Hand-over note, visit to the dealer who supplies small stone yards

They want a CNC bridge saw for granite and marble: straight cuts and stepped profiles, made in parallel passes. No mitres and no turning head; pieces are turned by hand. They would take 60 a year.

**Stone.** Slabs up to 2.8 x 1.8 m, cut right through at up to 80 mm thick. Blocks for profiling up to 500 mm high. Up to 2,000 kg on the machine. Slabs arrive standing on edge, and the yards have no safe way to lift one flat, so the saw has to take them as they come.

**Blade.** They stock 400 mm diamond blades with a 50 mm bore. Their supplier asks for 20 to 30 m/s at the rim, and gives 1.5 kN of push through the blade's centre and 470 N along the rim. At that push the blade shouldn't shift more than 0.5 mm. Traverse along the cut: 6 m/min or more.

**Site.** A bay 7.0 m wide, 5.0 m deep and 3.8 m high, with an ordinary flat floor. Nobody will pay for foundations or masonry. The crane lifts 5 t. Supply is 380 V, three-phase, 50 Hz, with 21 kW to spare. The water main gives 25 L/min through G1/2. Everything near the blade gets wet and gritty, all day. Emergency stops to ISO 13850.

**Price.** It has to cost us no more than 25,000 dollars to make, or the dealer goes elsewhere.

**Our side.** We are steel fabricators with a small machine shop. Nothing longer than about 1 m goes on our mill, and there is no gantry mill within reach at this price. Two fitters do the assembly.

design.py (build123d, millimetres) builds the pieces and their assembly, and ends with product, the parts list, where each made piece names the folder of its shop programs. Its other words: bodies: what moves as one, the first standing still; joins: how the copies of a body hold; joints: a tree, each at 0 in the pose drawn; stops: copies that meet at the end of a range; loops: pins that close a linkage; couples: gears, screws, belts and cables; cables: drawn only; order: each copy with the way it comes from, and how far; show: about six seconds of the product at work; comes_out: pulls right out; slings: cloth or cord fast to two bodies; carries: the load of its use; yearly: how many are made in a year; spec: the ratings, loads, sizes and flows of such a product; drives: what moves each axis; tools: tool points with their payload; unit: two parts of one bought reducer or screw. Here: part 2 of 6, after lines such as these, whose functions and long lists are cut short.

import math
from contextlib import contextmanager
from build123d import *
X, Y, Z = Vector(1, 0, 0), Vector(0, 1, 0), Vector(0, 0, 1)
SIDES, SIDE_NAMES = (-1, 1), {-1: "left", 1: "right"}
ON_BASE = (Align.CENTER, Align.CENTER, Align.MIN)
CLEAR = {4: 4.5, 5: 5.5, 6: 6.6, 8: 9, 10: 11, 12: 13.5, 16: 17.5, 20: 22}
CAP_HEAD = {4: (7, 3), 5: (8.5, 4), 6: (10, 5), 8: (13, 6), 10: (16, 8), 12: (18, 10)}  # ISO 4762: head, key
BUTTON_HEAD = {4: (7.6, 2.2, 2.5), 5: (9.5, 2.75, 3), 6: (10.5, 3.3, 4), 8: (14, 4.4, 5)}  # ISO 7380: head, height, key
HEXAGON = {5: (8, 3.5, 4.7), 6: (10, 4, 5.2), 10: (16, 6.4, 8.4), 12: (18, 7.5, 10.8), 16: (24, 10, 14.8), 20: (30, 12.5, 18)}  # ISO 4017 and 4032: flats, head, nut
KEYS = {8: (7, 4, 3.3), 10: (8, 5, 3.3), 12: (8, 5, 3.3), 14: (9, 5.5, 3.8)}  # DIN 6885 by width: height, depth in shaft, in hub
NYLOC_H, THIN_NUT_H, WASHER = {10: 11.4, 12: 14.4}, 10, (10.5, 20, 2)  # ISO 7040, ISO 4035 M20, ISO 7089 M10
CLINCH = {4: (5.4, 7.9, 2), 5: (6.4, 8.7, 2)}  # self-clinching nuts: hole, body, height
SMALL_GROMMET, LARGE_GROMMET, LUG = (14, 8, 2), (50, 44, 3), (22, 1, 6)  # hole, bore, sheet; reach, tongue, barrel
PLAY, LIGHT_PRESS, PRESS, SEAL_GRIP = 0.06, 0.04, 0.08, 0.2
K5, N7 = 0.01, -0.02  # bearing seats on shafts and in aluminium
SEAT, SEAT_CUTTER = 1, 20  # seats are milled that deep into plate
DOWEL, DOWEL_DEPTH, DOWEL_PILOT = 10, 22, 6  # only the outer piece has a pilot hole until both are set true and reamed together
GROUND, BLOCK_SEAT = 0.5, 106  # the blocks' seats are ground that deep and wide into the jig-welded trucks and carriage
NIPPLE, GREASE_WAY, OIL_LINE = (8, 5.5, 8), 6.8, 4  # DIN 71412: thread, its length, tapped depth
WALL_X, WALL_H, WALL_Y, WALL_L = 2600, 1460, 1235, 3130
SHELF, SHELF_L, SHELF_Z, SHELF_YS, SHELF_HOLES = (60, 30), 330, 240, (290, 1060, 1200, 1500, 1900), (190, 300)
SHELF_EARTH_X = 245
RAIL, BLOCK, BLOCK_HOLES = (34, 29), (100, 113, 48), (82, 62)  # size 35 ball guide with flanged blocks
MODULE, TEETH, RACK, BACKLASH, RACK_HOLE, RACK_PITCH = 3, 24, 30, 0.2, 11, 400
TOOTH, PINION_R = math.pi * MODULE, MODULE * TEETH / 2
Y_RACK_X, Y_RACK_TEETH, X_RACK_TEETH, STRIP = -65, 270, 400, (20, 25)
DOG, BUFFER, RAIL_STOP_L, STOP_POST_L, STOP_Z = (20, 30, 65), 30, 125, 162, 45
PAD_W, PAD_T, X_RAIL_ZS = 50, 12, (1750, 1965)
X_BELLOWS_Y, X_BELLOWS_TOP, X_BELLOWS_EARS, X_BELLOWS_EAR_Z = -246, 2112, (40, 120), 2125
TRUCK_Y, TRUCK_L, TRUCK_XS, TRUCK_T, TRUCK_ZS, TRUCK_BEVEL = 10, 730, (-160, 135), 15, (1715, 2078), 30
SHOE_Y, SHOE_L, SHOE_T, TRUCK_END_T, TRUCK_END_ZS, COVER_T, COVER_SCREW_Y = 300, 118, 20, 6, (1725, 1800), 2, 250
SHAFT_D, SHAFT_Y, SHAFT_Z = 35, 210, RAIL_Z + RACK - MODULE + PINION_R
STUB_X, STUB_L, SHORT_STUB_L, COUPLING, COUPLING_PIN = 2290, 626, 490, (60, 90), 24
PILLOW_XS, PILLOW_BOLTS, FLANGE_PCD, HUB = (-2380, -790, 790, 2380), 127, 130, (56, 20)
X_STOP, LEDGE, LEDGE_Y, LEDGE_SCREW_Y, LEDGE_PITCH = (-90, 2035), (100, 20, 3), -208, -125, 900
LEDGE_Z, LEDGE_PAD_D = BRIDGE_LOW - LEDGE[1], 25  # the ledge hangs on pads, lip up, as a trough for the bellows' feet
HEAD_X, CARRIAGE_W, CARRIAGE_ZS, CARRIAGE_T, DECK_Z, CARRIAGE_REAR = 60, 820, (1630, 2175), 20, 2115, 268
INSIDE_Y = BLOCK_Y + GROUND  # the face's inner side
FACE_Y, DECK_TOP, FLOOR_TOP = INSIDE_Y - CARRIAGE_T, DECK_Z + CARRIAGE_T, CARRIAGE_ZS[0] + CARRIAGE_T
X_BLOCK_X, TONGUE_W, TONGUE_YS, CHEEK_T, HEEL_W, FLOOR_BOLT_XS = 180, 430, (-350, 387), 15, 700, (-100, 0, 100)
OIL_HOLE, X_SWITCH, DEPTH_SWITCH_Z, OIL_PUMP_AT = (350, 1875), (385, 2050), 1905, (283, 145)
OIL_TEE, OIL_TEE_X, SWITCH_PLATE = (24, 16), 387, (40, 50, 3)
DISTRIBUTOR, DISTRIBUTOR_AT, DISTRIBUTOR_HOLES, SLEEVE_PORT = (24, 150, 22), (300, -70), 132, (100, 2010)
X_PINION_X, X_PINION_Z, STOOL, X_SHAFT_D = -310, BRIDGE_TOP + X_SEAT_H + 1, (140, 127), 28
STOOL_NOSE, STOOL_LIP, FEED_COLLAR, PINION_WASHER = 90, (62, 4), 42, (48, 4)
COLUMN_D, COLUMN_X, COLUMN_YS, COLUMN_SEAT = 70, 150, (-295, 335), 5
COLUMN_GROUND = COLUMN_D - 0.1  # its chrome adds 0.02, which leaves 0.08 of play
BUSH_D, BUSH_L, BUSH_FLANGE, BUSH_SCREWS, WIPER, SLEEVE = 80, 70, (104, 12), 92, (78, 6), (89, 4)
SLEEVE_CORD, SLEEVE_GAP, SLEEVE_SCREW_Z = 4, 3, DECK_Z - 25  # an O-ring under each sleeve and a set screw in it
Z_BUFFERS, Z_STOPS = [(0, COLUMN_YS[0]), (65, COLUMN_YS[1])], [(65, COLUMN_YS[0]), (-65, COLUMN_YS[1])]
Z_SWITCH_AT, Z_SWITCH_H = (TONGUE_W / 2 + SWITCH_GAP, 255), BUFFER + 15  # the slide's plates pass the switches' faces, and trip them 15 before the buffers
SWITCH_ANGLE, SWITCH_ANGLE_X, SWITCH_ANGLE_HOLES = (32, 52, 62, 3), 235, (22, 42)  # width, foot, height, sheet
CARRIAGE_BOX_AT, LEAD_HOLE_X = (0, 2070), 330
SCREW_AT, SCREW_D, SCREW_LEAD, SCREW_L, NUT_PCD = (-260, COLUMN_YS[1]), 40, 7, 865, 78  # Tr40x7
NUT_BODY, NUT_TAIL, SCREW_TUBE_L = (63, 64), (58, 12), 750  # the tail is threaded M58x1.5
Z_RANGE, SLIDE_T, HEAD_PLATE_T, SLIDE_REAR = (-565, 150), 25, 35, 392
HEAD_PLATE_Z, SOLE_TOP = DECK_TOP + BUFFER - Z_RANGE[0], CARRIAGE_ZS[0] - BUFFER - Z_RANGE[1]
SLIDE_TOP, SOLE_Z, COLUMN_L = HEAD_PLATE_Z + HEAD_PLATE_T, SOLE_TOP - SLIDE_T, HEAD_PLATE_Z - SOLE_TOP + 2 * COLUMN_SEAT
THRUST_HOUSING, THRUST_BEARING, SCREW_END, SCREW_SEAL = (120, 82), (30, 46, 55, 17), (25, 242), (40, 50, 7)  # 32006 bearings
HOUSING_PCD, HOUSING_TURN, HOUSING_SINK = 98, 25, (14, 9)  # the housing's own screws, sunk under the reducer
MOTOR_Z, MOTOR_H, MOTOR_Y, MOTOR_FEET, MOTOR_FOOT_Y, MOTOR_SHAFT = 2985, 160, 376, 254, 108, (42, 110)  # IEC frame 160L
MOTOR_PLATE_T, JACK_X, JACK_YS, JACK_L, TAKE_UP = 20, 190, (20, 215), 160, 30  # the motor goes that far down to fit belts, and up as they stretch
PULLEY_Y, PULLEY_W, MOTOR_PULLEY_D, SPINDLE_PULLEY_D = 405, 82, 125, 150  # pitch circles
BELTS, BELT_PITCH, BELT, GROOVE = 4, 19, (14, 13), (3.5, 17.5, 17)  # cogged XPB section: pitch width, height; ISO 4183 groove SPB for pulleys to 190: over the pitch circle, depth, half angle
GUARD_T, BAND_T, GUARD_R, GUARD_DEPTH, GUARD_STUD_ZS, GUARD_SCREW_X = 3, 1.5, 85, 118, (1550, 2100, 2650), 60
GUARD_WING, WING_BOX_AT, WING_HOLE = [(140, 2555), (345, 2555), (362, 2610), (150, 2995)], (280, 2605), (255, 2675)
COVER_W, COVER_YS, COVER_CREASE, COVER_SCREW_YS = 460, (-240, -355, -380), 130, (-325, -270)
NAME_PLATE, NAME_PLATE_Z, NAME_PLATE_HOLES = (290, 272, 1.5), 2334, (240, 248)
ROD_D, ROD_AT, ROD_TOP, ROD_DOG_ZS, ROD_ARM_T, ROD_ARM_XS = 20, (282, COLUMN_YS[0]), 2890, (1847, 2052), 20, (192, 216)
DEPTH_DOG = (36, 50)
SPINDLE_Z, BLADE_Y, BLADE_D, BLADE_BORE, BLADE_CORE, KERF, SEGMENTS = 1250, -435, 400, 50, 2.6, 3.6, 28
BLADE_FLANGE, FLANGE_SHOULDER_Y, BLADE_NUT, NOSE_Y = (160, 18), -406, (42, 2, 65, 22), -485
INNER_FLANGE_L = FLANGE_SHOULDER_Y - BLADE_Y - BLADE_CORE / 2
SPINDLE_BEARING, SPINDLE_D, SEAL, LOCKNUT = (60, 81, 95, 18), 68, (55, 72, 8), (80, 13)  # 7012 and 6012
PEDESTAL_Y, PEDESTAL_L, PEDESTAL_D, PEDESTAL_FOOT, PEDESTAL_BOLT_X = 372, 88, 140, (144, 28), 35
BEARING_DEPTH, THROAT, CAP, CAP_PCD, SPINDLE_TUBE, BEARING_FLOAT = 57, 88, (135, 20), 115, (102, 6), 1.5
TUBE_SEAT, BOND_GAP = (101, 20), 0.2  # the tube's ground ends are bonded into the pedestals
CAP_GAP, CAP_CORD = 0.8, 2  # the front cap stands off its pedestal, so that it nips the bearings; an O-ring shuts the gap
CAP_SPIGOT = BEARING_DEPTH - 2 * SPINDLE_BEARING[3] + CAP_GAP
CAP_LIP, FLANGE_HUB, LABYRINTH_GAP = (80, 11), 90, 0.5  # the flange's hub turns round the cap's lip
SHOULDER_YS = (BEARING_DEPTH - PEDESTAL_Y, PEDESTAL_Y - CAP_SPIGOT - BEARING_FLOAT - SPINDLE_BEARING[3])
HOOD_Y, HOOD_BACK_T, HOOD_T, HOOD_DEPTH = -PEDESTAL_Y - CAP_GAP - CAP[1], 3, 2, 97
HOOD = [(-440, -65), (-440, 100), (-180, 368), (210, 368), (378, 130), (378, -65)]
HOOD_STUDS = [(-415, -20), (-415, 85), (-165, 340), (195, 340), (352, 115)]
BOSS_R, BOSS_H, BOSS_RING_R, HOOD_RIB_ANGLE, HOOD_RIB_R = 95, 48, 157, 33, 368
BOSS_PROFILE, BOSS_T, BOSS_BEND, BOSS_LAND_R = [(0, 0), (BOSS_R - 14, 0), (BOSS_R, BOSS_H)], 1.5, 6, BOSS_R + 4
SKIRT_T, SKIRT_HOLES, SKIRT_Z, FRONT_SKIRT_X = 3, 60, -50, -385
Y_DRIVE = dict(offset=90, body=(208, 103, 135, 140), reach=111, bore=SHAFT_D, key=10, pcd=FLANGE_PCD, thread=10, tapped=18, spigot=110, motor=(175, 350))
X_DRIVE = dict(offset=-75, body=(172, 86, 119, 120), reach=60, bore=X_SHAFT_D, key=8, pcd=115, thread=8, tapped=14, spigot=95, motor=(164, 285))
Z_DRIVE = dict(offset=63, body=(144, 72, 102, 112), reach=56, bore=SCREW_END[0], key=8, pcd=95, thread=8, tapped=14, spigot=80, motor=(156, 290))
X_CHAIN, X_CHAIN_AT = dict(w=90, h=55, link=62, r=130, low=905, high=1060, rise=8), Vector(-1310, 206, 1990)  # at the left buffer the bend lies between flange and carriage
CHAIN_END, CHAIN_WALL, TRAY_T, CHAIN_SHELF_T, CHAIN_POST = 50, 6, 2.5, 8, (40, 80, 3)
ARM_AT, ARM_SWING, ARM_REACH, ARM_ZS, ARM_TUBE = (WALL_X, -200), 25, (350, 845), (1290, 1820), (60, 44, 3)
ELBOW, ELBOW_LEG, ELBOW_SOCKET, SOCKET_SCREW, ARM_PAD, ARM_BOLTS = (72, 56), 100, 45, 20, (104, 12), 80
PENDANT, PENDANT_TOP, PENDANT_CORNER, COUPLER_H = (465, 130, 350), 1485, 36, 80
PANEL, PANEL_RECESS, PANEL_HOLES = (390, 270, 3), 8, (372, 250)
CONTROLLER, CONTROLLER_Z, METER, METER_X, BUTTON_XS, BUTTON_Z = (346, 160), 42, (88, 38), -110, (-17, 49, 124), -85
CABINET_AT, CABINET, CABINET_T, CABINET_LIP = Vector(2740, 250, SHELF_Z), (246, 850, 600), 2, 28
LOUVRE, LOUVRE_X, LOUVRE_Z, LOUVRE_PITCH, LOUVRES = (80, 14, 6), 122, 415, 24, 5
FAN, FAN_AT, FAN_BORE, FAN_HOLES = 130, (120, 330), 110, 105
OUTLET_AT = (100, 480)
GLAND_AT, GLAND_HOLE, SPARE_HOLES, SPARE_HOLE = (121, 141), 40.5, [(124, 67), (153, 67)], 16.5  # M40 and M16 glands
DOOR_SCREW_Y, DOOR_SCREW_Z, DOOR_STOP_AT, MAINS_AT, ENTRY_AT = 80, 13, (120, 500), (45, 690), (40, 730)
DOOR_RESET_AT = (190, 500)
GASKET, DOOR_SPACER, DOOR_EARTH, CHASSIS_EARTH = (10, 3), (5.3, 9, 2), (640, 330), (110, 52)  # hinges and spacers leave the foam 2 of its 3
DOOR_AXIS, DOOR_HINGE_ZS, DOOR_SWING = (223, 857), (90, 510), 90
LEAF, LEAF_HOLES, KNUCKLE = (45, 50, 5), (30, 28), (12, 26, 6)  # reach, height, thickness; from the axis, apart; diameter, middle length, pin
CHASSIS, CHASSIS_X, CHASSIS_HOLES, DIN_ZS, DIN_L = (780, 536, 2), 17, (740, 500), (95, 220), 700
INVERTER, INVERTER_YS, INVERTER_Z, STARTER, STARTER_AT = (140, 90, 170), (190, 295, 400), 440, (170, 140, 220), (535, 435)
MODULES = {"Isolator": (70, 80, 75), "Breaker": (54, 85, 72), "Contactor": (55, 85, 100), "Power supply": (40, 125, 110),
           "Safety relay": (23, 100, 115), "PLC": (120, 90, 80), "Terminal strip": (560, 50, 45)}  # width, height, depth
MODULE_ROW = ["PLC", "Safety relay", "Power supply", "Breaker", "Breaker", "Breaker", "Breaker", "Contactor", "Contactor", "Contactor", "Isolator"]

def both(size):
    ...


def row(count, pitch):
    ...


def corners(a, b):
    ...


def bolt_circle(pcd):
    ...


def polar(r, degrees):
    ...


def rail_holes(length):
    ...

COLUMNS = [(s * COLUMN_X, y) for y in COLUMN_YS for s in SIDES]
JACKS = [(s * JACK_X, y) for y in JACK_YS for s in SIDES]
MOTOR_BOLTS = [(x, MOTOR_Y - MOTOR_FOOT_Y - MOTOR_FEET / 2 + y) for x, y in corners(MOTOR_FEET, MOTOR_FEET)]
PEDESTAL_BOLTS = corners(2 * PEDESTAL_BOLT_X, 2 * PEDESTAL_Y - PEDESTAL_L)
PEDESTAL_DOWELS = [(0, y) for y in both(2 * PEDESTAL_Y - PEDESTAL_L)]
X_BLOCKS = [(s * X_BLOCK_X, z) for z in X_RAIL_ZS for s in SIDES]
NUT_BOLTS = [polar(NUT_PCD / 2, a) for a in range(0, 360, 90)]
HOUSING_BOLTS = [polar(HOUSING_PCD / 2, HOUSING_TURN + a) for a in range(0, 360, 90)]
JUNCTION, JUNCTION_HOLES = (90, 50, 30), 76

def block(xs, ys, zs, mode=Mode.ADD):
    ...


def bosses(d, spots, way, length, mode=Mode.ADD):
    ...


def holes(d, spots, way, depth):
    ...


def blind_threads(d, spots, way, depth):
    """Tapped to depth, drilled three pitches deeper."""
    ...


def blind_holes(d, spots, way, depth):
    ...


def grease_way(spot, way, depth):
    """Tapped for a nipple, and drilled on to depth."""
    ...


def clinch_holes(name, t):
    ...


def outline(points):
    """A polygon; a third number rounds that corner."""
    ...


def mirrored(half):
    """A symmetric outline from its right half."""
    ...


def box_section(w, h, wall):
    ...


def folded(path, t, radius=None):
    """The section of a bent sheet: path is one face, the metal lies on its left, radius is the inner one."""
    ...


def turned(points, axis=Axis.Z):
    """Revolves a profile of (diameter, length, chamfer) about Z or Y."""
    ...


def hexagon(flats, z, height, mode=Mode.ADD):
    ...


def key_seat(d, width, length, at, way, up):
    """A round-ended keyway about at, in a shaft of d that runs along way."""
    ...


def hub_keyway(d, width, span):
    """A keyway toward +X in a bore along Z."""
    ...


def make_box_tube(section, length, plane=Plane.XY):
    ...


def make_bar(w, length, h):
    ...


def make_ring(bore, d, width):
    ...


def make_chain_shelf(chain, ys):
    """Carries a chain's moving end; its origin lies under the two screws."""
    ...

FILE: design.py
def make_ledge_pad():
    return make_ring(6, LEDGE_PAD_D, LEDGE[1] - LEDGE[2])


# ---------------------------------------------------------------- Y and X drives

def make_cross_shaft():
    # Pinned, since a keyway can't be milled in this length
    with BuildPart() as part:
        bosses(SHAFT_D, [(1 - STUB_X, 0, 0)], X, 2 * STUB_X - 2)
        holes(10, [(s * (STUB_X - COUPLING_PIN), 0, -SHAFT_D) for s in SIDES], Z, 2 * SHAFT_D)
    return part.part


STUB_KEYS = [(WALL_X + Y_RACK_X + HUB[1] / 2 - STUB_X, 40), (WALL_X + TRUCK_XS[1] + Y_DRIVE["reach"] - STUB_X, 100)]


def make_stub(length, keys):
    with BuildPart() as part:
        bosses(SHAFT_D, [(0, 0, 0)], X, length)
        holes(10, [(COUPLING_PIN, 0, -SHAFT_D)], Z, 2 * SHAFT_D)
        for x, key_l in keys:
            key_seat(SHAFT_D, 10, key_l, (x, 0, 0), X, Z)
    return part.part


def make_stub_shaft():
    return make_stub(STUB_L, STUB_KEYS)


def make_short_stub_shaft():
    """Ends in the flange bearing, under its cover. Its pin hole is drilled and reamed through the coupling once the bridge is square, which phases the two pinions."""
    return make_stub(SHORT_STUB_L, STUB_KEYS[:1])


def make_coupling():
    with BuildPart() as part:
        d, half = COUPLING[0], COUPLING[1] / 2
        turned([(SHAFT_D, -half, 1), (d, -half, 1), (d, half, 1), (SHAFT_D, half, 1)])
        holes(10, [(-d, 0, s * COUPLING_PIN) for s in SIDES], X, 2 * d)
    return part.part


def pinion_blank():
    tip = 2 * (PINION_R + MODULE)
    turned([(SHAFT_D, 0, 1), (tip, 0, 1), (tip, RACK, 1), (HUB[0], RACK), (HUB[0], RACK + HUB[1], 1), (SHAFT_D, RACK + HUB[1], 1)])


def make_pinion():
    """Involute teeth of 20 degrees; a tooth and the keyway lie on +X."""
    base, root = PINION_R * math.cos(math.radians(20)), PINION_R - 1.25 * MODULE

    def flank(r):
        roll = math.acos(min(1, base / r))
        return math.degrees(math.pi / 2 / TEETH - math.tan(math.radians(20)) + math.radians(20) + math.tan(roll) - roll)
    radii = [base + (PINION_R + MODULE + 0.5 - base) * (k / 5) ** 1.5 for k in range(6)]
    with BuildPart() as part:
        pinion_blank()
        with BuildSketch(mode=Mode.PRIVATE) as gap:
            with BuildLine():
                flanks = [Spline(*[polar(r, s * flank(r)) for r in radii]) for s in SIDES]
                Polyline(flanks[0] @ 0, polar(root, -flank(base)), polar(root, flank(base)), flanks[1] @ 0)
                Line(flanks[0] @ 1, flanks[1] @ 1)
            make_face()
        with BuildSketch():
            with PolarLocations(0, TEETH, start_angle=180 / TEETH):
                add(gap.sketch)
        extrude(amount=RACK, mode=Mode.SUBTRACT)
        hub_keyway(SHAFT_D, 10, (0, RACK + HUB[1]))
        holes(8, [(0, 0, RACK + HUB[1] / 2)], -X, HUB[0])
    return part.part


STOOL_BEARING, FEED_SEAT, FEED_FLOAT = (SHAFT_D, 55, 72, 27), SHAFT_D + K5, 0.5  # 3207, right on the pinion's hub
PINION_L, X_REDUCER_Z = RACK + HUB[1], DECK_TOP + STOOL[1] - X_PINION_Z
X_SHAFT_STEPS, X_SHAFT_L = (PINION_L + STOOL_BEARING[3], X_REDUCER_Z - FEED_FLOAT), X_REDUCER_Z + X_DRIVE["body"][3] + 42
X_SHAFT_KEYS = [(PINION_L / 2, SHAFT_D, 10, 40), (X_REDUCER_Z + X_DRIVE["reach"], X_SHAFT_D, 8, 80)]


def make_feed_shaft():
    """z = 0 lies under the pinion; a washer there clamps pinion and bearing against the collar."""
    low, high = X_SHAFT_STEPS
    with BuildPart() as part:
        turned([(0, 1), (FEED_SEAT, 1, 1), (FEED_SEAT, low), (FEED_COLLAR, low, 0.5), (FEED_COLLAR, high, 0.5), (X_SHAFT_D, high), (X_SHAFT_D, X_SHAFT_L, 1), (0, X_SHAFT_L)])
        blind_threads(8, [(0, 0, 1)], Z, 20)
        for z, d, width, length in X_SHAFT_KEYS:
            key_seat(d, width, length, (0, 0, z), Z, X)
    return part.part


def make_pinion_washer():
    return make_ring(CLEAR[8], *PINION_WASHER)


def make_feed_stool():
    """Its nose is centred in the deck, and holds the bearing on a lip; its top centres the reducer."""
    (d, h), spigot, seat, nose = STOOL, X_DRIVE["spigot"], STOOL_BEARING[2], STOOL_NOSE - PLAY
    lip = X_PINION_Z + PINION_L - DECK_TOP
    end, mouth = lip - STOOL_LIP[1], lip + STOOL_BEARING[3]
    with BuildPart() as part:
        turned([(STOOL_LIP[0], end, 0.5), (nose, end, 1), (nose, 0), (d, 0, 1), (d, h, 1), (spigot, h, 0.5), (spigot, h - 5), (seat + 1, h - 5, 0.5),
                (seat + 1, mouth + 2), (seat + N7, mouth), (seat + N7, lip), (STOOL_LIP[0], lip)])
        holes(CLEAR[8], bolt_circle(X_DRIVE["pcd"]), Z, h)
    return part.part


def make_thrust_housing():
    """Holds the bearings in its foot and centres the reducer on its top. The slide hangs on its four sunk screws, which stay when the gear motor is changed."""
    (d, h), spigot, seat, depth, neck = THRUST_HOUSING, Z_DRIVE["spigot"], THRUST_BEARING[2], 2 * THRUST_BEARING[3], 49
    with BuildPart() as part:
        turned([(seat, 0, 1), (d, 0, 1), (d, h, 1), (spigot, h, 0.5), (spigot, h - 5), (neck, h - 5), (neck, depth), (seat, depth)])
        holes(CLEAR[8], bolt_circle(Z_DRIVE["pcd"]), Z, h)
        with Locations(*[(x, y, h) for x, y in HOUSING_BOLTS]):
            CounterBoreHole(CLEAR[8] / 2, HOUSING_SINK[0] / 2, HOUSING_SINK[1])
    return part.part


# ---------------------------------------------------------------- carriage

FLOOR_DOWEL_X, NOTCH, NOTCH_RELIEF = 50, TONGUE_W + 10, (20, 4)  # the floor's tongue passes the notch, whose corners are relieved for the wheel
OIL_TEES = [(s * OIL_TEE_X, OIL_HOLE[1]) for s in SIDES]
SLEEVE_LINES = [(s * SLEEVE_PORT[0], SLEEVE_PORT[1]) for s in SIDES]

def make_carriage_face(stock=0):
    """The jig-welded carriage is stress-relieved and stood on its deck; the blocks' seats and both edges for the floor are then ground in that one setting."""
    low, w, notch = CARRIAGE_ZS[0], CARRIAGE_W / 2, NOTCH / 2
    land, relief = notch - NOTCH_RELIEF[0], CARRIAGE_T + NOTCH_RELIEF[1]

    def spots(points):
        return [(x, 0, z - low) for x, z in points]
    with BuildPart() as part:
        top, deck = CARRIAGE_ZS[1] - low, DECK_Z - low
        rim = [(land, CARRIAGE_T - stock), (land, relief, 2), (notch, relief, 2), (notch, 0), (w, 0, 4), (w, top, 4), (notch, top), (notch, deck)]
        extrude(Plane.XZ * outline(mirrored(rim)), CARRIAGE_T)
        with BuildSketch(Plane.XZ):
            with Locations(*[(0, z - low) for z in X_RAIL_ZS]):
                Rectangle(CARRIAGE_W, BLOCK_SEAT)
        extrude(amount=GROUND, mode=Mode.SUBTRACT)
        holes(CLEAR[10], spots([(x + u, z + v) for x, z in X_BLOCKS for v, u in corners(*BLOCK_HOLES)]), -Y, CARRIAGE_T)
        holes(45, spots([(s * OIL_HOLE[0], OIL_HOLE[1]) for s in SIDES]), -Y, CARRIAGE_T)
        holes(18, spots([(s * X_SWITCH[0], X_SWITCH[1]) for s in SIDES] + [(ROD_AT[0], DEPTH_SWITCH_Z)]), -Y, CARRIAGE_T)
        holes(8, spots(OIL_TEES), -Y, CARRIAGE_T)
        holes(9, spots(SLEEVE_LINES), -Y, CARRIAGE_T)
        blind_threads(10, [(x, -CARRIAGE_T / 2, CARRIAGE_T) for x in FLOOR_BOLT_XS], Z, 24)
        blind_holes(DOWEL, [(FLOOR_DOWEL_X, -CARRIAGE_T / 2, CARRIAGE_T)], Z, DOWEL_DEPTH)
    return part.part


def make_switch_plate():
    with BuildPart() as part:
        with BuildSketch():
            RectangleRounded(*SWITCH_PLATE[:2], 3)
            Circle(9.25, mode=Mode.SUBTRACT)
        extrude(amount=SWITCH_PLATE[2])
    return part.part


def make_switch_angle():
    """Holds a Z switch beside the way of the slide's plate."""
    w, foot, h, t = SWITCH_ANGLE
    with BuildPart() as part:
        extrude(Plane.XZ * folded([(0, h), (0, 0), (foot, 0)], t), w / 2, both=True)
        holes(CLEAR[6], [(x, 0) for x in SWITCH_ANGLE_HOLES], Z, t)
        holes(18.5, [(0, 0, Z_SWITCH_H)], X, t)
    return part.part


def make_carriage_back(stock=0):
    with BuildPart() as part:
        h = DECK_Z - FLOOR_TOP
        extrude(Plane.XZ * outline(mirrored([(HEEL_W / 2, -stock), (HEEL_W / 2, 120), (CARRIAGE_W / 2, h - 70), (CARRIAGE_W / 2, h)])), -CARRIAGE_T)
        with BuildSketch(Plane.XZ):
            with Locations(*[(x, h / 2 - 5) for x in both(330)]):
                RectangleRounded(260, h - 150, 40)
        extrude(amount=-CARRIAGE_T, mode=Mode.SUBTRACT)
        blind_threads(10, [(x, CARRIAGE_T / 2, 0) for x in FLOOR_BOLT_XS], Z, 24)
        blind_holes(DOWEL, [(FLOOR_DOWEL_X, CARRIAGE_T / 2, 0)], Z, DOWEL_DEPTH)
        holes(5, [(CARRIAGE_BOX_AT[0] + u, 0, CARRIAGE_BOX_AT[1] - FLOOR_TOP) for u in both(JUNCTION_HOLES)], Y, CARRIAGE_T)
        holes(24, [(LEAD_HOLE_X, 0, CARRIAGE_BOX_AT[1] - FLOOR_TOP)], Y, CARRIAGE_T)
    return part.part


def bush_plate(left_rear, rear_w):
    """Deck or floor: two tongues carry the bushes, ahead of the bridge and behind it."""
    w, t, rear = CARRIAGE_W / 2, TONGUE_W / 2, CARRIAGE_REAR + CARRIAGE_T
    extrude(outline([(t, TONGUE_YS[0], 20), (t, INSIDE_Y), (w, INSIDE_Y), (rear_w / 2, rear), (t, rear, 10), (t, TONGUE_YS[1], 20), (left_rear, TONGUE_YS[1], 20),
                     (left_rear, rear, 10), (-rear_w / 2, rear), (-w, INSIDE_Y), (-t, INSIDE_Y), (-t, TONGUE_YS[0], 20)]), CARRIAGE_T)
    holes(BUSH_D, COLUMNS, Z, CARRIAGE_T)
    holes(5, [(x + u, y) for x, y in COLUMNS for u in both(BUSH_SCREWS)], Z, CARRIAGE_T)
    holes(8, Z_BUFFERS, Z, CARRIAGE_T)
    holes(16, Z_STOPS, Z, CARRIAGE_T)
    holes(6, [(SWITCH_ANGLE_X + x, Z_SWITCH_AT[1]) for x in SWITCH_ANGLE_HOLES], Z, CARRIAGE_T)


def windows(spots, w, length, t):
    with BuildSketch() as sketch:
        with Locations(*spots):
            RectangleRounded(w, length, 30)
    extrude(sketch.sketch, t, mode=Mode.SUBTRACT)


def make_carriage_deck():
    with BuildPart() as part:
        bush_plate(SCREW_AT[0] - 60, CARRIAGE_W)
        windows([(0, 30)], 330, 330, CARRIAGE_T)
        holes(STOOL_NOSE, [(X_PINION_X, 0)], Z, CARRIAGE_T)
        holes(CLEAR[8], [(X_PINION_X + x, y) for x, y in bolt_circle(X_DRIVE["pcd"])], Z, CARRIAGE_T)
        holes(NUT_BODY[0] + 0.5, [SCREW_AT], Z, CARRIAGE_T)
        holes(8, [(SCREW_AT[0] + x, SCREW_AT[1] + y) for x, y in NUT_BOLTS], Z, CARRIAGE_T)
        holes(6, [(OIL_PUMP_AT[0], OIL_PUMP_AT[1] + s * 78) for s in SIDES], Z, CARRIAGE_T)
        holes(5, [(DISTRIBUTOR_AT[0], DISTRIBUTOR_AT[1] + y) for y in both(DISTRIBUTOR_HOLES)], Z, CARRIAGE_T)
        for s in SIDES:
            blind_threads(5, [(s * CARRIAGE_W / 2, y, X_BELLOWS_EAR_Z - DECK_Z) for y in X_BELLOWS_EARS], X * -s, 10)
    return part.part


FLOOR_EDGE_YS = (INSIDE_Y - CARRIAGE_T / 2, CARRIAGE_REAR + CARRIAGE_T / 2)
FLOOR_BOLTS, FLOOR_DOWELS = [(x, y) for x in FLOOR_BOLT_XS for y in FLOOR_EDGE_YS], [(FLOOR_DOWEL_X, y) for y in FLOOR_EDGE_YS]


def make_carriage_floor():
    with BuildPart() as part:
        bush_plate(-TONGUE_W / 2, HEEL_W)
        holes(CLEAR[10], FLOOR_BOLTS, Z, CARRIAGE_T)
        holes(DOWEL, FLOOR_DOWELS, Z, CARRIAGE_T)
    return part.part


def make_carriage_cheek():
    """Ties face to back under the deck; its tongue meets the buffer, and the bellows' frame lies against it."""
    y, tongue = X_STOP[0], X_STOP[1] - BUFFER / 2 - DECK_Z
    with BuildPart() as part:
        rim = [(INSIDE_Y, 0), (INSIDE_Y, -50), (y - 25, -50, 5), (y - 20, tongue, 5), (y + 20, tongue, 5), (y + 25, -50, 5), (CARRIAGE_REAR, -50), (CARRIAGE_REAR, 0)]
        extrude(Plane.YZ * outline(rim), CHEEK_T / 2, both=True)
    return part.part


def make_chain_post():
    return make_box_tube(CHAIN_POST, X_CHAIN_AT.Z + chain_screws(X_CHAIN)[2][2] - CHAIN_WALL - CHAIN_SHELF_T - DECK_TOP)


def make_carriage_shelf():
    return make_chain_shelf(X_CHAIN, both(X_CHAIN["w"]))


def make_column_bush():
    """A light press centres it, and two screws hold it."""
    (flange, t), d, bore = BUSH_FLANGE, BUSH_D + LIGHT_PRESS, COLUMN_D + LIGHT_PRESS  # the bore closes to size as it is pressed in
    with BuildPart() as part:
        turned([(bore, t - BUSH_L, 1), (d, t - BUSH_L, 1), (d, 0), (flange, 0), (flange, t, 1), (WIPER[0], t, 0.5), (WIPER[0], t - WIPER[1]), (bore, t - WIPER[1], 0.5)])
        holes(CLEAR[5], [(x, 0) for x in both(BUSH_SCREWS)], Z, t)
    return part.part


def make_column_sleeve():
    """Fed with oil; it sits over the tails of two bushes. An O-ring presses it against the deck, and a set screw keeps it from turning."""
    with BuildPart() as part:
        add(make_ring(SLEEVE[0] - 2 * SLEEVE[1], SLEEVE[0], DECK_Z - FLOOR_TOP - SLEEVE_GAP))
        for z, way in ((SLEEVE_PORT[1], X), (SLEEVE_SCREW_Z, -X)):
            holes(6, [(0, 0, z - FLOOR_TOP - SLEEVE_GAP)], way, SLEEVE[0])
    return part.part


# ---------------------------------------------------------------- slide

COLUMN_LEAD = (0.8, 2)  # a slim taper leads each end through wipers and bushes


def make_column():
    """The four of a slide are clamped side by side, and their ends ground square and to one length."""
    with BuildPart() as part:
        end, taper = COLUMN_GROUND - COLUMN_LEAD[0], COLUMN_LEAD[1]
        turned([(0, 0), (end, 0), (COLUMN_GROUND, taper), (COLUMN_GROUND, COLUMN_L - taper), (end, COLUMN_L), (0, COLUMN_L)])
        blind_threads(20, [(0, 0, 0)], Z, 36)
        blind_threads(20, [(0, 0, COLUMN_L)], -Z, 36)
    return part.part


def slide_plate(left_rear, thickness, seats_up):
    w, t, step = COVER_W / 2 - COVER_T, TONGUE_W / 2, COVER_YS[0] - 5
    extrude(outline([(w, TONGUE_YS[0], 4), (w, step), (t, step), (t, SLIDE_REAR, 10), *left_rear, (-t, step), (-w, step), (-w, TONGUE_YS[0], 4)]), thickness)
    holes(CLEAR[20], COLUMNS, Z, thickness)
    holes(COLUMN_D, [(x, y, thickness - COLUMN_SEAT if seats_up else 0) for x, y in COLUMNS], Z, COLUMN_SEAT)
    holes(8, [(x, ROD_AT[1]) for x in ROD_ARM_XS], Z, thickness)
    blind_threads(6, [(s * GUARD_SCREW_X, SLIDE_REAR, SLIDE_T / 2) for s in SIDES], -Y, 16)
    for s in SIDES:
        blind_threads(6, [(s * w, y, SLIDE_T / 2) for y in COVER_SCREW_YS], X * -s, 14)


def make_head_plate():
    """Leads the cut's force from the front columns back to the screw."""
    with BuildPart() as part:
        ear, start = SCREW_AT[0] - 65, SCREW_AT[1] - 65
        slide_plate([(ear, SLIDE_REAR, 20), (ear, start, 20), (-TONGUE_W / 2, start, 10)], HEAD_PLATE_T, seats_up=False)
        holes(20, JACKS, Z, HEAD_PLATE_T)
        holes(SCREW_SEAL[1], [SCREW_AT], Z, HEAD_PLATE_T)
        holes(CLEAR[8], [(SCREW_AT[0] + x, SCREW_AT[1] + y) for x, y in bolt_circle(Z_DRIVE["pcd"])], Z, HEAD_PLATE_T)
        holes(8, [(SCREW_AT[0] + x, SCREW_AT[1] + y) for x, y in HOUSING_BOLTS], Z, HEAD_PLATE_T)
    return part.part


SPINDLE_SEAT_W = PEDESTAL_FOOT[0] + 6


def make_sole_plate(seat=SEAT):
    with BuildPart() as part:
        slide_plate([(-TONGUE_W / 2, SLIDE_REAR, 10)], SLIDE_T, seats_up=True)
        windows([(0, 20)], 230, 400, SLIDE_T)
        block(both(SPINDLE_SEAT_W), (TONGUE_YS[0], SLIDE_REAR), (-SEAT, seat), Mode.SUBTRACT)
        holes(CLEAR[16], PEDESTAL_BOLTS, Z, SLIDE_T)
        holes(DOWEL, PEDESTAL_DOWELS, Z, SLIDE_T)
    return part.part


def make_motor_plate():
    with BuildPart() as part:
        w, front, step = JACK_X + 25, JACK_YS[0] - 35, JACK_YS[1] + 30
        extrude(outline(mirrored([(w, front, 10), (w, step, 10), (160, step, 10), (160, 310, 10)])), MOTOR_PLATE_T)
        windows([(0, 140)], 170, 200, MOTOR_PLATE_T)
        holes(CLEAR[20], JACKS, Z, MOTOR_PLATE_T)
        holes(CLEAR[12], MOTOR_BOLTS, Z, MOTOR_PLATE_T)
    return part.part


def belt_flank(depth):
    """Half the width of belt and groove, that deep under the rim."""
    return BELT[0] / 2 + (GROOVE[0] - depth) * math.tan(math.radians(GROOVE[2]))


GROOVE_ZS = [PULLEY_W / 2 + z for z in row(BELTS, BELT_PITCH)]


def make_pulley(pitch_d, bore, key, hub=0):
    d, depth = pitch_d + 2 * GROOVE[0], GROOVE[1]
    front = [(bore, -hub, 1), (80, -hub, 1), (80, 0)] if hub else [(bore, 0, 1)]
    with BuildPart() as part:
        turned([*front, (d, 0, 1), (d, PULLEY_W, 1), (bore, PULLEY_W, 1)])
        with BuildSketch(Plane.XZ):
            with Locations(*[(d / 2, z) for z in GROOVE_ZS]):
                Polygon((0, belt_flank(0)), (-depth, belt_flank(depth)), (-depth, -belt_flank(depth)), (0, -belt_flank(0)), align=None)
        revolve(axis=Axis.Z, mode=Mode.SUBTRACT)
        hub_keyway(bore, key, (-hub, PULLEY_W))
    return part.part


def make_motor_pulley():
    return make_pulley(MOTOR_PULLEY_D, MOTOR_SHAFT[0], 12, hub=PULLEY_Y - MOTOR_Y)


def make_spindle_pulley():
    return make_pulley(SPINDLE_PULLEY_D, BLADE_BORE, 14)


def make_pulley_washer():
    return make_ring(CLEAR[16], 70, 6)


GUARD_L = MOTOR_Z - SPINDLE_Z
BAND_L = GUARD_L + 20  # leaves room for the take-up


def make_guard_plate():
    """Closes the belt guard's front; its wing carries the hose and the slide's junction box."""
    def spots(points):
        return [(x, 0, z - SPINDLE_Z) for x, z in points]
    w = GUARD_WING[0][0]
    with BuildPart() as part:
        rim = [(w, -GUARD_R - 2, 100), *[(x, z - SPINDLE_Z, 10) for x, z in GUARD_WING], (70, GUARD_L + 125, 80), (-w, GUARD_L + 125, 100), (-w, -GUARD_R - 2, 100)]
        extrude(Plane.XZ * outline(rim), -GUARD_T)
        holes(CAP[0] + 6, spots([(0, SPINDLE_Z)]), Y, GUARD_T)
        with BuildSketch(Plane.XZ):
            with Locations((0, GUARD_L)):
                SlotCenterToCenter(2 * TAKE_UP, 100, rotation=90)
        extrude(amount=-GUARD_T, mode=Mode.SUBTRACT)
        holes(CLEAR[6], spots([(s * GUARD_SCREW_X, z + SLIDE_T / 2) for s in SIDES for z in (SOLE_Z, HEAD_PLATE_Z)]), Y, GUARD_T)
        clinch_holes("Guard plate", GUARD_T)
        holes(LARGE_GROMMET[0], spots([WING_HOLE]), Y, GUARD_T)
    return part.part


def make_wing_rim():
    return make_bar(math.dist(*GUARD_WING[2:]) - 30, GUARD_T, 70)


def make_guard_band():
    """Half of the guard's rim, round one pulley."""
    with BuildPart() as part:
        with BuildSketch(Plane.XZ):
            with Locations((0, BAND_L / 2)):
                SlotCenterToCenter(BAND_L, 2 * GUARD_R, rotation=90)
                SlotCenterToCenter(BAND_L, 2 * (GUARD_R - BAND_T), rotation=90, mode=Mode.SUBTRACT)
        extrude(amount=GUARD_DEPTH / 2, both=True)
        split(bisect_by=Plane.XY.offset(BAND_L / 2), keep=Keep.BOTTOM)
    return part.part


def make_guard_back():
    with BuildPart() as part:
        with BuildSketch(Plane.XZ):
            with Locations((0, BAND_L / 2)):
                SlotCenterToCenter(BAND_L, 2 * GUARD_R, rotation=90)
        extrude(amount=-COVER_T)
        holes(CLEAR[6], [(0, 0, z - SPINDLE_Z) for z in GUARD_STUD_ZS], Y, COVER_T)
    return part.part


def make_spacer_stud(length):
    with BuildPart() as part:
        Cylinder(8, length, align=ON_BASE)
        blind_threads(6, [(0, 0, length)], -Z, 14)
    return part.part


def make_guard_stud():
    return make_spacer_stud(GUARD_DEPTH)


def make_slide_cover():
    rear, edge, front = COVER_YS
    path = mirrored([(COVER_CREASE, front), (COVER_W / 2, edge), (COVER_W / 2, rear)])
    with BuildPart() as part:
        extrude(folded(path[3:] + path[:3], COVER_T), SLIDE_TOP - SOLE_Z)
        for s in SIDES:
            holes(CLEAR[6], [(s * COVER_W / 2, y, z + SLIDE_T / 2) for y in COVER_SCREW_YS for z in (0, HEAD_PLATE_Z - SOLE_Z)], X * -s, COVER_T)
        clinch_holes("Slide cover", COVER_T)
    return part.part


def make_name_plate():
    with BuildPart() as part:
        with BuildSketch(Plane.XZ):
            RectangleRounded(*NAME_PLATE[:2], 4)
            with Locations(*corners(*NAME_PLATE_HOLES)):
                Circle(CLEAR[4] / 2, mode=Mode.SUBTRACT)
        extrude(amount=NAME_PLATE[2])
    return part.part


def make_depth_rod():
    with BuildPart() as part:
        Cylinder(ROD_D / 2, ROD_TOP - SOLE_Z + ROD_ARM_T, align=ON_BASE)
    return part.part


def make_rod_arm():
    with BuildPart() as part:
        block((ROD_ARM_XS[0] - ROD_AT[0] - 12, 22), both(40), (0, ROD_ARM_T))
        holes(ROD_D + 0.2, [(0, 0)], Z, ROD_ARM_T)
        holes(CLEAR[8], [(x - ROD_AT[0], 0) for x in ROD_ARM_XS], Z, ROD_ARM_T)
        holes(8, [(0, 0, ROD_ARM_T / 2)], X, 22)
    return part.part


def make_depth_dog():
    """Set on the rod by its knob; the depth switch reads it."""
    with BuildPart() as part:
        d, half = DEPTH_DOG[0], DEPTH_DOG[1] / 2
        turned([(ROD_D + 0.2, -half, 0.5), (d, -half, 1), (d, half, 1), (ROD_D + 0.2, half, 0.5)])
        holes(8, [(0, 0, 0)], X, d / 2)
    return part.part


# ---------------------------------------------------------------- spindle

SPINDLE_END, SPINDLE_SEAT = PULLEY_Y + PULLEY_W - 1, SPINDLE_BEARING[0] + K5
LOCKNUT_YS = (SHOULDER_YS[0] - 2 * SPINDLE_BEARING[3], SHOULDER_YS[1] + SPINDLE_BEARING[3])
BLADE_SEAT_Y = BLADE_Y - BLADE_FLANGE[1] + 4
SPINDLE_KEYS = [(FLANGE_SHOULDER_Y - 13, 10, 22), (PULLEY_Y + PULLEY_W / 2, 14, 63)]
SPINDLE_THREADS = [(BLADE_NUT[0], NOSE_Y, BLADE_SEAT_Y - 4), (SPINDLE_BEARING[0], LOCKNUT_YS[0] - 14, LOCKNUT_YS[0] + 1), (SPINDLE_BEARING[0], LOCKNUT_YS[1] + 14, LOCKNUT_YS[1] - 1)]


def make_spindle():
    # The nose is M42x2 left-hand, so that the nut tightens in the cut; the locknuts are M60x2.
    nose, seat, seal = BLADE_NUT[0], SPINDLE_SEAT, SEAL[0]
    front, rear = SPINDLE_THREADS[1][1], SPINDLE_THREADS[2][1]
    with BuildPart() as part:
        turned([(0, NOSE_Y), (nose, NOSE_Y, 1.5), (nose, BLADE_SEAT_Y), (BLADE_BORE, BLADE_SEAT_Y, 1), (BLADE_BORE, FLANGE_SHOULDER_Y),
                (seal, FLANGE_SHOULDER_Y, 0.5), (seal, front), (seat, front, 1.5), (seat, SHOULDER_YS[0]), (SPINDLE_D, SHOULDER_YS[0], 0.5),
                (SPINDLE_D, SHOULDER_YS[1], 0.5), (seat, SHOULDER_YS[1]), (seat, rear, 1.5), (seal, rear), (seal, PULLEY_Y, 0.5),
                (BLADE_BORE, PULLEY_Y), (BLADE_BORE, SPINDLE_END, 1), (0, SPINDLE_END)], Axis.Y)
        blind_threads(16, [(0, SPINDLE_END, 0)], -Y, 34)
        for y, width, length in SPINDLE_KEYS:
            key_seat(BLADE_BORE, width, length, (0, y, 0), Y, Z)
    return part.part


PEDESTAL_H, PEDESTAL_NECK = SOLE_Z + SEAT - SPINDLE_Z, 104
PEDESTAL_THREADS, PEDESTAL_DOWEL = [(s * PEDESTAL_BOLT_X, PEDESTAL_H, -PEDESTAL_L / 2) for s in SIDES], (0, PEDESTAL_H, -PEDESTAL_L / 2)
CAP_NIPPLE, CAP_WAY = (-CAP[0] / 2, 0, 7), 37
TUBE_L, TUBE_LAND, TUBE_LEAD = 2 * (PEDESTAL_Y - PEDESTAL_L + TUBE_SEAT[1]), TUBE_SEAT[1] + 2, 1


def make_pedestal_blank(stock=0):
    """With stock on the foot and the cap's face."""
    (w, t), neck = PEDESTAL_FOOT, PEDESTAL_NECK / 2
    with BuildPart() as part:
        with BuildSketch(Plane.XY.offset(-PEDESTAL_L)) as sketch:
            Circle(PEDESTAL_D / 2)
            add(outline(mirrored([(neck, 0), (neck, PEDESTAL_H - t, 12), (w / 2, PEDESTAL_H - t, 5), (w / 2, PEDESTAL_H + stock)])))
            fillet(sketch.vertices().filter_by_position(Axis.Y, 30, PEDESTAL_D / 2), 25)
        extrude(amount=PEDESTAL_L + stock)
    return part.part


def make_pedestal():
    """The bore runs along Z, the cap's face lies at z = 0, the foot toward +Y.
    The seat is bored from the finished foot. Two are bonded to the tube while a ground mandrel runs through both seats and the feet lie on a surface plate."""
    with BuildPart() as part:
        add(make_pedestal_blank())
        holes(THROAT, [(0, 0, 0)], -Z, PEDESTAL_L)
        holes(SPINDLE_BEARING[2], [(0, 0, 0)], -Z, BEARING_DEPTH)
        chamfer(part.edges().filter_by(GeomType.CIRCLE).group_by(Axis.Z)[-1].sort_by_distance((0, 0, 0))[0], CAP_CORD)
        holes(TUBE_SEAT[0] + BOND_GAP, [(0, 0, -PEDESTAL_L)], Z, TUBE_SEAT[1])
        chamfer(part.edges().filter_by(GeomType.CIRCLE).group_by(Axis.Z)[0].sort_by_distance((0, 0, -PEDESTAL_L))[0], TUBE_LEAD)
        blind_threads(8, bolt_circle(CAP_PCD), -Z, 24)
        blind_threads(16, PEDESTAL_THREADS, -Y, 34)
        blind_holes(DOWEL, [PEDESTAL_DOWEL], -Y, DOWEL_DEPTH)
    return part.part


def make_bearing_cap():
    """Grease enters between bearing and seal, and purges seal and labyrinth outward."""
    (d, t), (lip, lip_l), hollow, shoulder = CAP, CAP_LIP, 85, SEAL[1] - 8
    seat, seal = SPINDLE_BEARING[2] - PLAY, t - SEAL[2]
    with BuildPart() as part:
        turned([(hollow, -CAP_SPIGOT, 0.5), (seat, -CAP_SPIGOT, 1), (seat, 0), (d, 0), (d, t, 1), (lip, t), (lip, t + lip_l, 0.5), (SEAL[1], t + lip_l, 1),
                (SEAL[1], seal), (shoulder, seal), (shoulder, 0), (hollow, 0)])
        holes(CLEAR[8], bolt_circle(CAP_PCD), Z, t)
        grease_way(CAP_NIPPLE, X, CAP_WAY)
    return part.part


def make_spindle_tube():
    (d, wall), end = SPINDLE_TUBE, TUBE_SEAT[0]
    with BuildPart() as part:
        turned([(d - 2 * wall, 0), (end, 0), (end, TUBE_LAND), (d, TUBE_LAND), (d, TUBE_L - TUBE_LAND), (end, TUBE_L - TUBE_LAND), (end, TUBE_L), (d - 2 * wall, TUBE_L)])
    return part.part


def blade_flange(back):
    """Bears on the blade with its rim only; z = 0 is that face."""
    d, t = BLADE_FLANGE
    turned([(BLADE_BORE, 1.5, 0.5), (d - 40, 1.5), (d - 40, 0), (d, 0, 0.5), (d, 8), (FLANGE_HUB, t), *back])


def make_inner_flange():
    """The skirt of its hub and the cap's lip make a labyrinth before the seal."""
    skirt, end = CAP_LIP[0] + 2 * LABYRINTH_GAP, INNER_FLANGE_L + CAP_LIP[1]
    with BuildPart() as part:
        blade_flange([(FLANGE_HUB, end, 0.5), (skirt, end, 0.5), (skirt, INNER_FLANGE_L), (BLADE_BORE, INNER_FLANGE_L, 0.5)])
        hub_keyway(BLADE_BORE, 10, (0, INNER_FLANGE_L))
        holes(8, [(0, 0, INNER_FLANGE_L - 5)], -X, FLANGE_HUB / 2)  # a pin spanner DIN 1810 B 80-90 holds the spindle for a change of blade
    return part.part


def make_outer_flange():
    with BuildPart() as part:
        blade_flange([(BLADE_BORE, BLADE_FLANGE[1], 0.5)])
    return part.part


# ---------------------------------------------------------------- hood

def hood_outline():
    return outline([(x, z, 2 * HOOD_T) for x, z in HOOD])


def make_hood_back():
    with BuildPart() as part:
        extrude(Plane.XZ * hood_outline(), HOOD_BACK_T)
        holes(FLANGE_HUB + 4, [(0, 0, 0)], -Y, HOOD_BACK_T)
        holes(CLEAR[8], [(x, 0, z) for x, z in bolt_circle(CAP_PCD)], -Y, HOOD_BACK_T)
        clinch_holes("Hood back", HOOD_BACK_T)
    return part.part


def make_hood_rim():
    with BuildPart() as part:
        extrude(Plane.XZ * folded(HOOD[::-1], HOOD_T), HOOD_DEPTH / 2, both=True)
        clinch_holes("Hood rim", HOOD_T)
    return part.part


def make_hood_stud():
    return make_spacer_stud(HOOD_DEPTH)


def make_hood_front():
    with BuildPart() as part:
        with BuildSketch(Plane.XZ):
            add(hood_outline())
            Circle(BOSS_LAND_R)
            Circle(BOSS_R - 20, mode=Mode.SUBTRACT)
        extrude(amount=HOOD_T)
        holes(CLEAR[6], [(x, 0, z) for x, z in HOOD_STUDS], -Y, HOOD_T)
        clinch_holes("Hood front", HOOD_T)
    return part.part


def make_hood_ring():
    """Stiffens the front round its boss."""
    with BuildPart() as part:
        with BuildSketch(Plane.XZ):
            Circle(BOSS_RING_R)
            Circle(BOSS_LAND_R, mode=Mode.SUBTRACT)
        extrude(amount=HOOD_T)
        split(bisect_by=Plane.XY.offset(HOOD[0][1] + 4))
    return part.part

def make_hood_boss():
    """A spun cup over the blade nut; its floor lies at z = 0."""
    with BuildPart() as part:
        revolve(Plane.XZ * folded(BOSS_PROFILE, BOSS_T, radius=BOSS_BEND), Axis.Z)
        split(bisect_by=Plane.XY.offset(BOSS_H), keep=Keep.BOTTOM)
    return part.part


def make_hood_rib():
    """Runs outward along X from the boss, over the ring."""
    with BuildPart() as part:
        rim = [(BOSS_R + 1, HOOD_T), (BOSS_RING_R + 2, HOOD_T), (BOSS_RING_R + 2, 0), (HOOD_RIB_R, 0), (HOOD_RIB_R, 6), (BOSS_R - 9, 36)]
        extrude(outline(rim), 7.5, both=True)
    return part.part


def make_skirt():
    with BuildPart() as part:
        extrude(outline([(48, 10), (-48, 10), (-48, -25), (-70, -120, 5), (10, -120, 25), (48, -40, 25)]), SKIRT_T)
        holes(CLEAR[5], [(x, 0) for x in both(SKIRT_HOLES)], Z, SKIRT_T)
    return part.part


def make_skirt_strip():
    with BuildPart() as part:
        with BuildSketch():
            RectangleRounded(SKIRT_HOLES + 30, 20, 3)
        extrude(amount=HOOD_T)
        holes(CLEAR[5], [(x, 0) for x in both(SKIRT_HOLES)], Z, HOOD_T)
    return part.part


# ---------------------------------------------------------------- cabinet and pendant

CABINET_FEET = [(WALL_X + x - CABINET_AT.X, y - CABINET_AT.Y) for x in SHELF_HOLES for y in SHELF_YS[:2]]
DOOR_SCREWS = {"lower door screw": (DOOR_SCREW_Y, DOOR_SCREW_Z), "upper door screw": (DOOR_SCREW_Y, CABINET[2] - DOOR_SCREW_Z)}
LEAF_ZS = [z + v for z in DOOR_HINGE_ZS for v in both(LEAF_HOLES[1])]
LEAF_X, LEAF_Y = (at - LEAF_HOLES[0] for at in DOOR_AXIS)  # the hinges' screws, in the rear end and in the door
FLOOR_EARTH = (WALL_X + SHELF_EARTH_X - CABINET_AT.X, SHELF_YS[1] - CABINET_AT.Y)
MODULE_YS = [(CABINET[1] - DIN_L) / 2 + 12 + sum(MODULES[n][0] + 4 for n in MODULE_ROW[:k]) + MODULES[name][0] / 2 for k, name in enumerate(MODULE_ROW)]
DEVICE_X, HANDLE_AT = CHASSIS_X + CHASSIS[2], (MODULE_YS[MODULE_ROW.index("Isolator")], DIN_ZS[1])
CHASSIS_CENTRE = Vector(CHASSIS_X, CABINET[1] / 2, CABINET[2] / 2)
ENTRY = (40, 200, 14)


def make_cabinet_shell():
    (d, length, h), t, lip = CABINET, CABINET_T, CABINET_LIP
    with BuildPart() as part:
        extrude(Plane.XZ.offset(-t) * folded([(d, h - lip), (d, h), (0, h), (0, 0), (d, 0), (d, lip)], t), 2 * t - length)
        holes(CLEAR[8], CABINET_FEET, Z, t)
        holes(32.5, [MAINS_AT], Z, t)
        holes(CLEAR[6], [FLOOR_EARTH], Z, t)
        with BuildSketch(Plane.XY.offset(h)):
            with Locations(ENTRY_AT):
                RectangleRounded(ENTRY[0] - 12, ENTRY[1] - 36, 4)
        extrude(amount=-t, mode=Mode.SUBTRACT)
        clinch_holes("Cabinet shell", t)
    return part.part


def cabinet_end(name, filter_at):
    with BuildSketch() as sketch:
        Rectangle(CABINET[0], CABINET[2], align=Align.MIN)
    extrude(sketch.sketch, CABINET_T)
    holes(FAN_BORE, [filter_at], Z, CABINET_T)
    clinch_holes(name, CABINET_T)


def make_cabinet_rear():
    with BuildPart() as part:
        cabinet_end("Cabinet rear", OUTLET_AT)
    return part.part


def louvres(z, mode):
    length, w, h = LOUVRE
    with BuildPart(mode=Mode.PRIVATE) as hood:
        extrude(Plane.YZ * outline([(-w / 2, 0), (w / 2, 0), (-w / 2, h)]), length / 2, both=True)
        extrude(Plane.XZ * outline(mirrored([(length / 2, 0), (length / 2 - h, h)])), w, both=True, mode=Mode.INTERSECT)
    with Locations(*[(LOUVRE_X, LOUVRE_Z + k * LOUVRE_PITCH, z) for k in range(LOUVRES)]):
        add(hood.part, mode=mode)


def make_cabinet_front():
    with BuildPart() as part:
        cabinet_end("Cabinet front", FAN_AT)
        louvres(CABINET_T, Mode.ADD)
        louvres(0, Mode.SUBTRACT)
        holes(GLAND_HOLE, [GLAND_AT], Z, CABINET_T)
        holes(SPARE_HOLE, SPARE_HOLES, Z, CABINET_T)
    return part.part


def make_cabinet_door():
    t, lip = CABINET_T, 18
    w, h = CABINET[1] + 2 * t + 5, CABINET[2] + 2 * t + 5
    with BuildPart() as part:
        extrude(folded([(-lip, -w / 2), (t, -w / 2), (t, w / 2), (-lip, w / 2)], t), h / 2 - 3 * t, both=True)
        extrude(Plane.XZ * folded([(-lip, -h / 2), (t, -h / 2), (t, h / 2), (-lip, h / 2)], t), w / 2 - 3 * t, both=True)
        for d, spots in ((CLEAR[5], DOOR_SCREWS.values()), (22.5, [DOOR_STOP_AT, DOOR_RESET_AT, HANDLE_AT]), (6, [DOOR_EARTH])):  # 22 mm buttons and handle, earth stud
            holes(d, [(0, y - CABINET[1] / 2, z - CABINET[2] / 2) for y, z in spots], X, t)
        clinch_holes("Cabinet door", t)
    return part.part


def make_chassis_stud():
    return make_ring(6, 20, CHASSIS_X - CABINET_T)


DRIVER_SCREWS = [(y, z + s * (size[2] / 2 + 8)) for size, y, z in [(STARTER, *STARTER_AT)] + [(INVERTER, y, INVERTER_Z) for y in INVERTER_YS] for s in SIDES]
DIN_SCREWS = [(CABINET[1] / 2 + y, z) for y in both(DIN_L - 20) for z in DIN_ZS]


def make_chassis_plate():
    with BuildPart() as part:
        with BuildSketch(Plane.YZ):
            RectangleRounded(*CHASSIS[:2], 5)
        extrude(amount=CHASSIS[2])
        holes(CLEAR[6], [(0, y, z) for y, z in corners(*CHASSIS_HOLES)], X, CHASSIS[2])
        holes(6, [Vector(CHASSIS_X, *CHASSIS_EARTH) - CHASSIS_CENTRE], X, CHASSIS[2])
        clinch_holes("Chassis plate", CHASSIS[2])
    return part.part


ARM_SEAT = ELBOW_LEG - ELBOW_SOCKET


def make_arm_tube(length):
    """The dog point of a socket's screw enters a hole at each end."""
    with BuildPart() as part:
        extrude(box_section(*ARM_TUBE), length)
        holes(4.2, [(0, -ARM_TUBE[1] / 2, z) for z in (ELBOW_SOCKET - SOCKET_SCREW, length - ELBOW_SOCKET + SOCKET_SCREW)], Y, ARM_TUBE[1])
    return part.part


def make_short_arm_tube():
    return make_arm_tube(ARM_REACH[0] - 2 * ARM_SEAT)


def make_upright_arm_tube():
    return make_arm_tube(ARM_ZS[1] - ARM_ZS[0] - 2 * ARM_SEAT)


def make_long_arm_tube():
    return make_arm_tube(ARM_REACH[1] - ARM_REACH[0] - 2 * ARM_SEAT)


def make_drop_arm_tube():
    return make_arm_tube(ARM_ZS[1] - ARM_SEAT - PENDANT_TOP - COUPLER_H + ELBOW_SOCKET)


CONTROLLER_SCREWS = [(x, CONTROLLER_Z + z) for x, z in corners(CONTROLLER[0] - 16, CONTROLLER[1] - 16)]
METER_SCREWS = [(METER_X + x, BUTTON_Z) for x in both(METER[0] - 12)]


def make_pendant_panel():
    with BuildPart() as part:
        with BuildSketch(Plane.XZ):
            RectangleRounded(*PANEL[:2], 3)
            with Locations((0, CONTROLLER_Z)):
                RectangleRounded(CONTROLLER[0] - 34, CONTROLLER[1] - 18, 2, mode=Mode.SUBTRACT)
            with Locations((METER_X, BUTTON_Z)):
                RectangleRounded(METER[0] - 28, METER[1] - 8, 2, mode=Mode.SUBTRACT)
        extrude(amount=PANEL[2])
        holes(22.5, [(x, 0, BUTTON_Z) for x in BUTTON_XS], -Y, PANEL[2])  # 22 mm buttons
        holes(CLEAR[4], [(x, 0, z) for x, z in corners(*PANEL_HOLES) + CONTROLLER_SCREWS + METER_SCREWS], -Y, PANEL[2])
    return part.part


# ---------------------------------------------------------------- bought parts

def make_cap_screw(d, length):
    head, key = CAP_HEAD[d]
    with BuildPart() as part:
        turned([(0, -length), (d, -length), (d, 0), (head, 0), (head, d, d / 10), (0, d)])
        hexagon(key, d, -0.55 * d, Mode.SUBTRACT)
    return part.part


def make_button_screw(d, length):
    head, h, key = BUTTON_HEAD[d]
    with BuildPart() as part:
        turned([(0, -length), (d, -length), (d, 0), (head, 0), (head, 0.2 * h), (0.8 * head, 0.65 * h), (0.5 * head, h), (0, h)])
        hexagon(key, h, -0.6 * h, Mode.SUBTRACT)
    return part.part


def make_hex_bolt(d, length):
    with BuildPart() as part:
        hexagon(HEXAGON[d][0], 0, HEXAGON[d][1])
        bosses(d, [(0, 0, 0)], -Z, length)
    return part.part


def make_set_screw(d, length):
    with BuildPart() as part:
        bosses(d, [(0, 0, 0)], -Z, length)
        hexagon(d / 2, 0, -0.4 * length, Mode.SUBTRACT)
    return part.part


def make_hex_nut(d, flats, height):
    with BuildPart() as part:
        hexagon(flats, 0, height)
        Hole(d / 2)
    return part.part


def make_nyloc_nut(d):
    flats, height = HEXAGON[d][::2]
    with BuildPart() as part:
        hexagon(flats, 0, height)
        with Locations((0, 0, height)):
            Cone(0.47 * flats, 0.4 * flats, NYLOC_H[d] - height, align=ON_BASE)
        Hole(d / 2)
    return part.part


def make_clinch_nut(d):
    shank, body, height = CLINCH[d]
    with BuildPart() as part:
        turned([(d, -0.9), (shank, -0.9), (shank, 0), (body, 0), (body, height), (d, height)])
    return part.part


def make_arm_screw():
    with BuildPart() as part:
        turned([(0, -10), (4, -10), (4, -7), (6, -7), (6, 0), (0, 0)])
        hexagon(3, 0, -3.5, Mode.SUBTRACT)
    return part.part


def make_spring_pin():
    with BuildPart() as part:
        add(make_ring(6, 10, COUPLING[0]))
        block(both(1), (0, 5), (0, COUPLING[0]), Mode.SUBTRACT)
    return part.part


def make_seal(bore, d, width):
    return make_ring(bore, d + SEAL_GRIP, width)


def make_o_ring(bore, cord):
    with BuildPart() as part:
        Torus((bore + cord) / 2, cord / 2)
    return part.part


def make_disc_spring(bore, d, t, height):
    with BuildPart() as part:
        turned([(bore, 0), (d, height - t), (d, height), (bore, t)])
    return part.part


def make_grease_nipple():
    d, length = NIPPLE[:2]
    with BuildPart() as part:
        turned([(0, -length), (d, -length), (d, 4), (4.5, 6), (4.5, 8), (6.5, 9.5), (6.5, 11), (3, 13), (0, 13)])
        hexagon(9, 0, 4)
    return part.part


def make_oil_fitting():
    """A banjo; its line leaves sideways."""
    with BuildPart() as part:
        turned([(0, -4), (6, -4), (6, 0), (10, 0), (10, 13), (0, 13)])
        hexagon(9, 13, 3)
    return part.part


def make_oil_tee():
    w, h = OIL_TEE
    with BuildPart() as part:
        Box(w, w, h, align=ON_BASE)
        chamfer(part.edges().filter_by(Axis.Z), 3)
        bosses(8, [(0, 0, 0)], -Z, 12)
    return part.part


def make_oil_distributor():
    with BuildPart() as part:
        block(both(DISTRIBUTOR[0]), both(DISTRIBUTOR[1]), (0, 4))
        block(both(DISTRIBUTOR[0]), both(DISTRIBUTOR_HOLES - 16), (4, DISTRIBUTOR[2]))
        holes(CLEAR[5], [(0, y) for y in both(DISTRIBUTOR_HOLES)], Z, 4)
    return part.part


def make_grommet(hole, bore, t):
    """Its flange lies on the sheet at z = 0."""
    with BuildPart() as part:
        turned([(bore, -t), (hole + SEAL_GRIP, -t), (hole + SEAL_GRIP, 0), (hole + 6, 0), (hole + 6, 2, 1), (bore, 2, 1)])
    return part.part


def make_blanking_plug():
    d = SPARE_HOLE + SEAL_GRIP
    with BuildPart() as part:
        turned([(0, -5), (d, -5, 1), (d, 0), (d + 4, 0), (d + 4, 2, 1), (0, 2)])
    return part.part


def make_earth_lug():
    reach, t, barrel = LUG
    with BuildPart() as part:
        Cylinder(6, t, align=ON_BASE)
        block((0, reach - 2), both(barrel), (0, t))
        bosses(barrel, [(10, 0, barrel / 2 + 0.2)], X, reach - 10)
        holes(6.4, [(0, 0)], Z, t)
    return part.part


def make_pin(d, start, end):
    with BuildPart() as part:
        bosses(d, [(0, 0, start)], Z, end - start)
    return part.part


def make_key(width, length):
    with BuildPart() as part:
        with BuildSketch():
            SlotOverall(length, width)
        extrude(amount=KEYS[width][0])
    return part.part


def make_locknut(bore, d, width):
    with BuildPart() as part:
        Cylinder(d / 2, width, align=ON_BASE)
        Hole(bore / 2)
        with PolarLocations(d / 2, 4):
            Box(5, 6, width, align=ON_BASE, mode=Mode.SUBTRACT)
    return part.part


def make_inner_ring(size):
    return make_ring(size[0], size[1], size[3])


def make_outer_ring(size):
    return make_ring(size[1] + 0.1, size[2], size[3])


def rail_section(grow=0):
    w, h = RAIL[0] / 2 + grow, RAIL[1] + grow
    return outline(mirrored([(w, 0), (w, 9), (w - 4, 13), (w - 4, 18), (w, 22), (w, h)]))


def make_rail(length):
    with BuildPart() as part:
        extrude(Plane.XZ * rail_section(), length / 2, both=True)
        with Locations(*[(0, y, RAIL[1]) for y in rail_holes(length)]):
            CounterBoreHole(CLEAR[8] / 2, 7, 12)
    return part.part
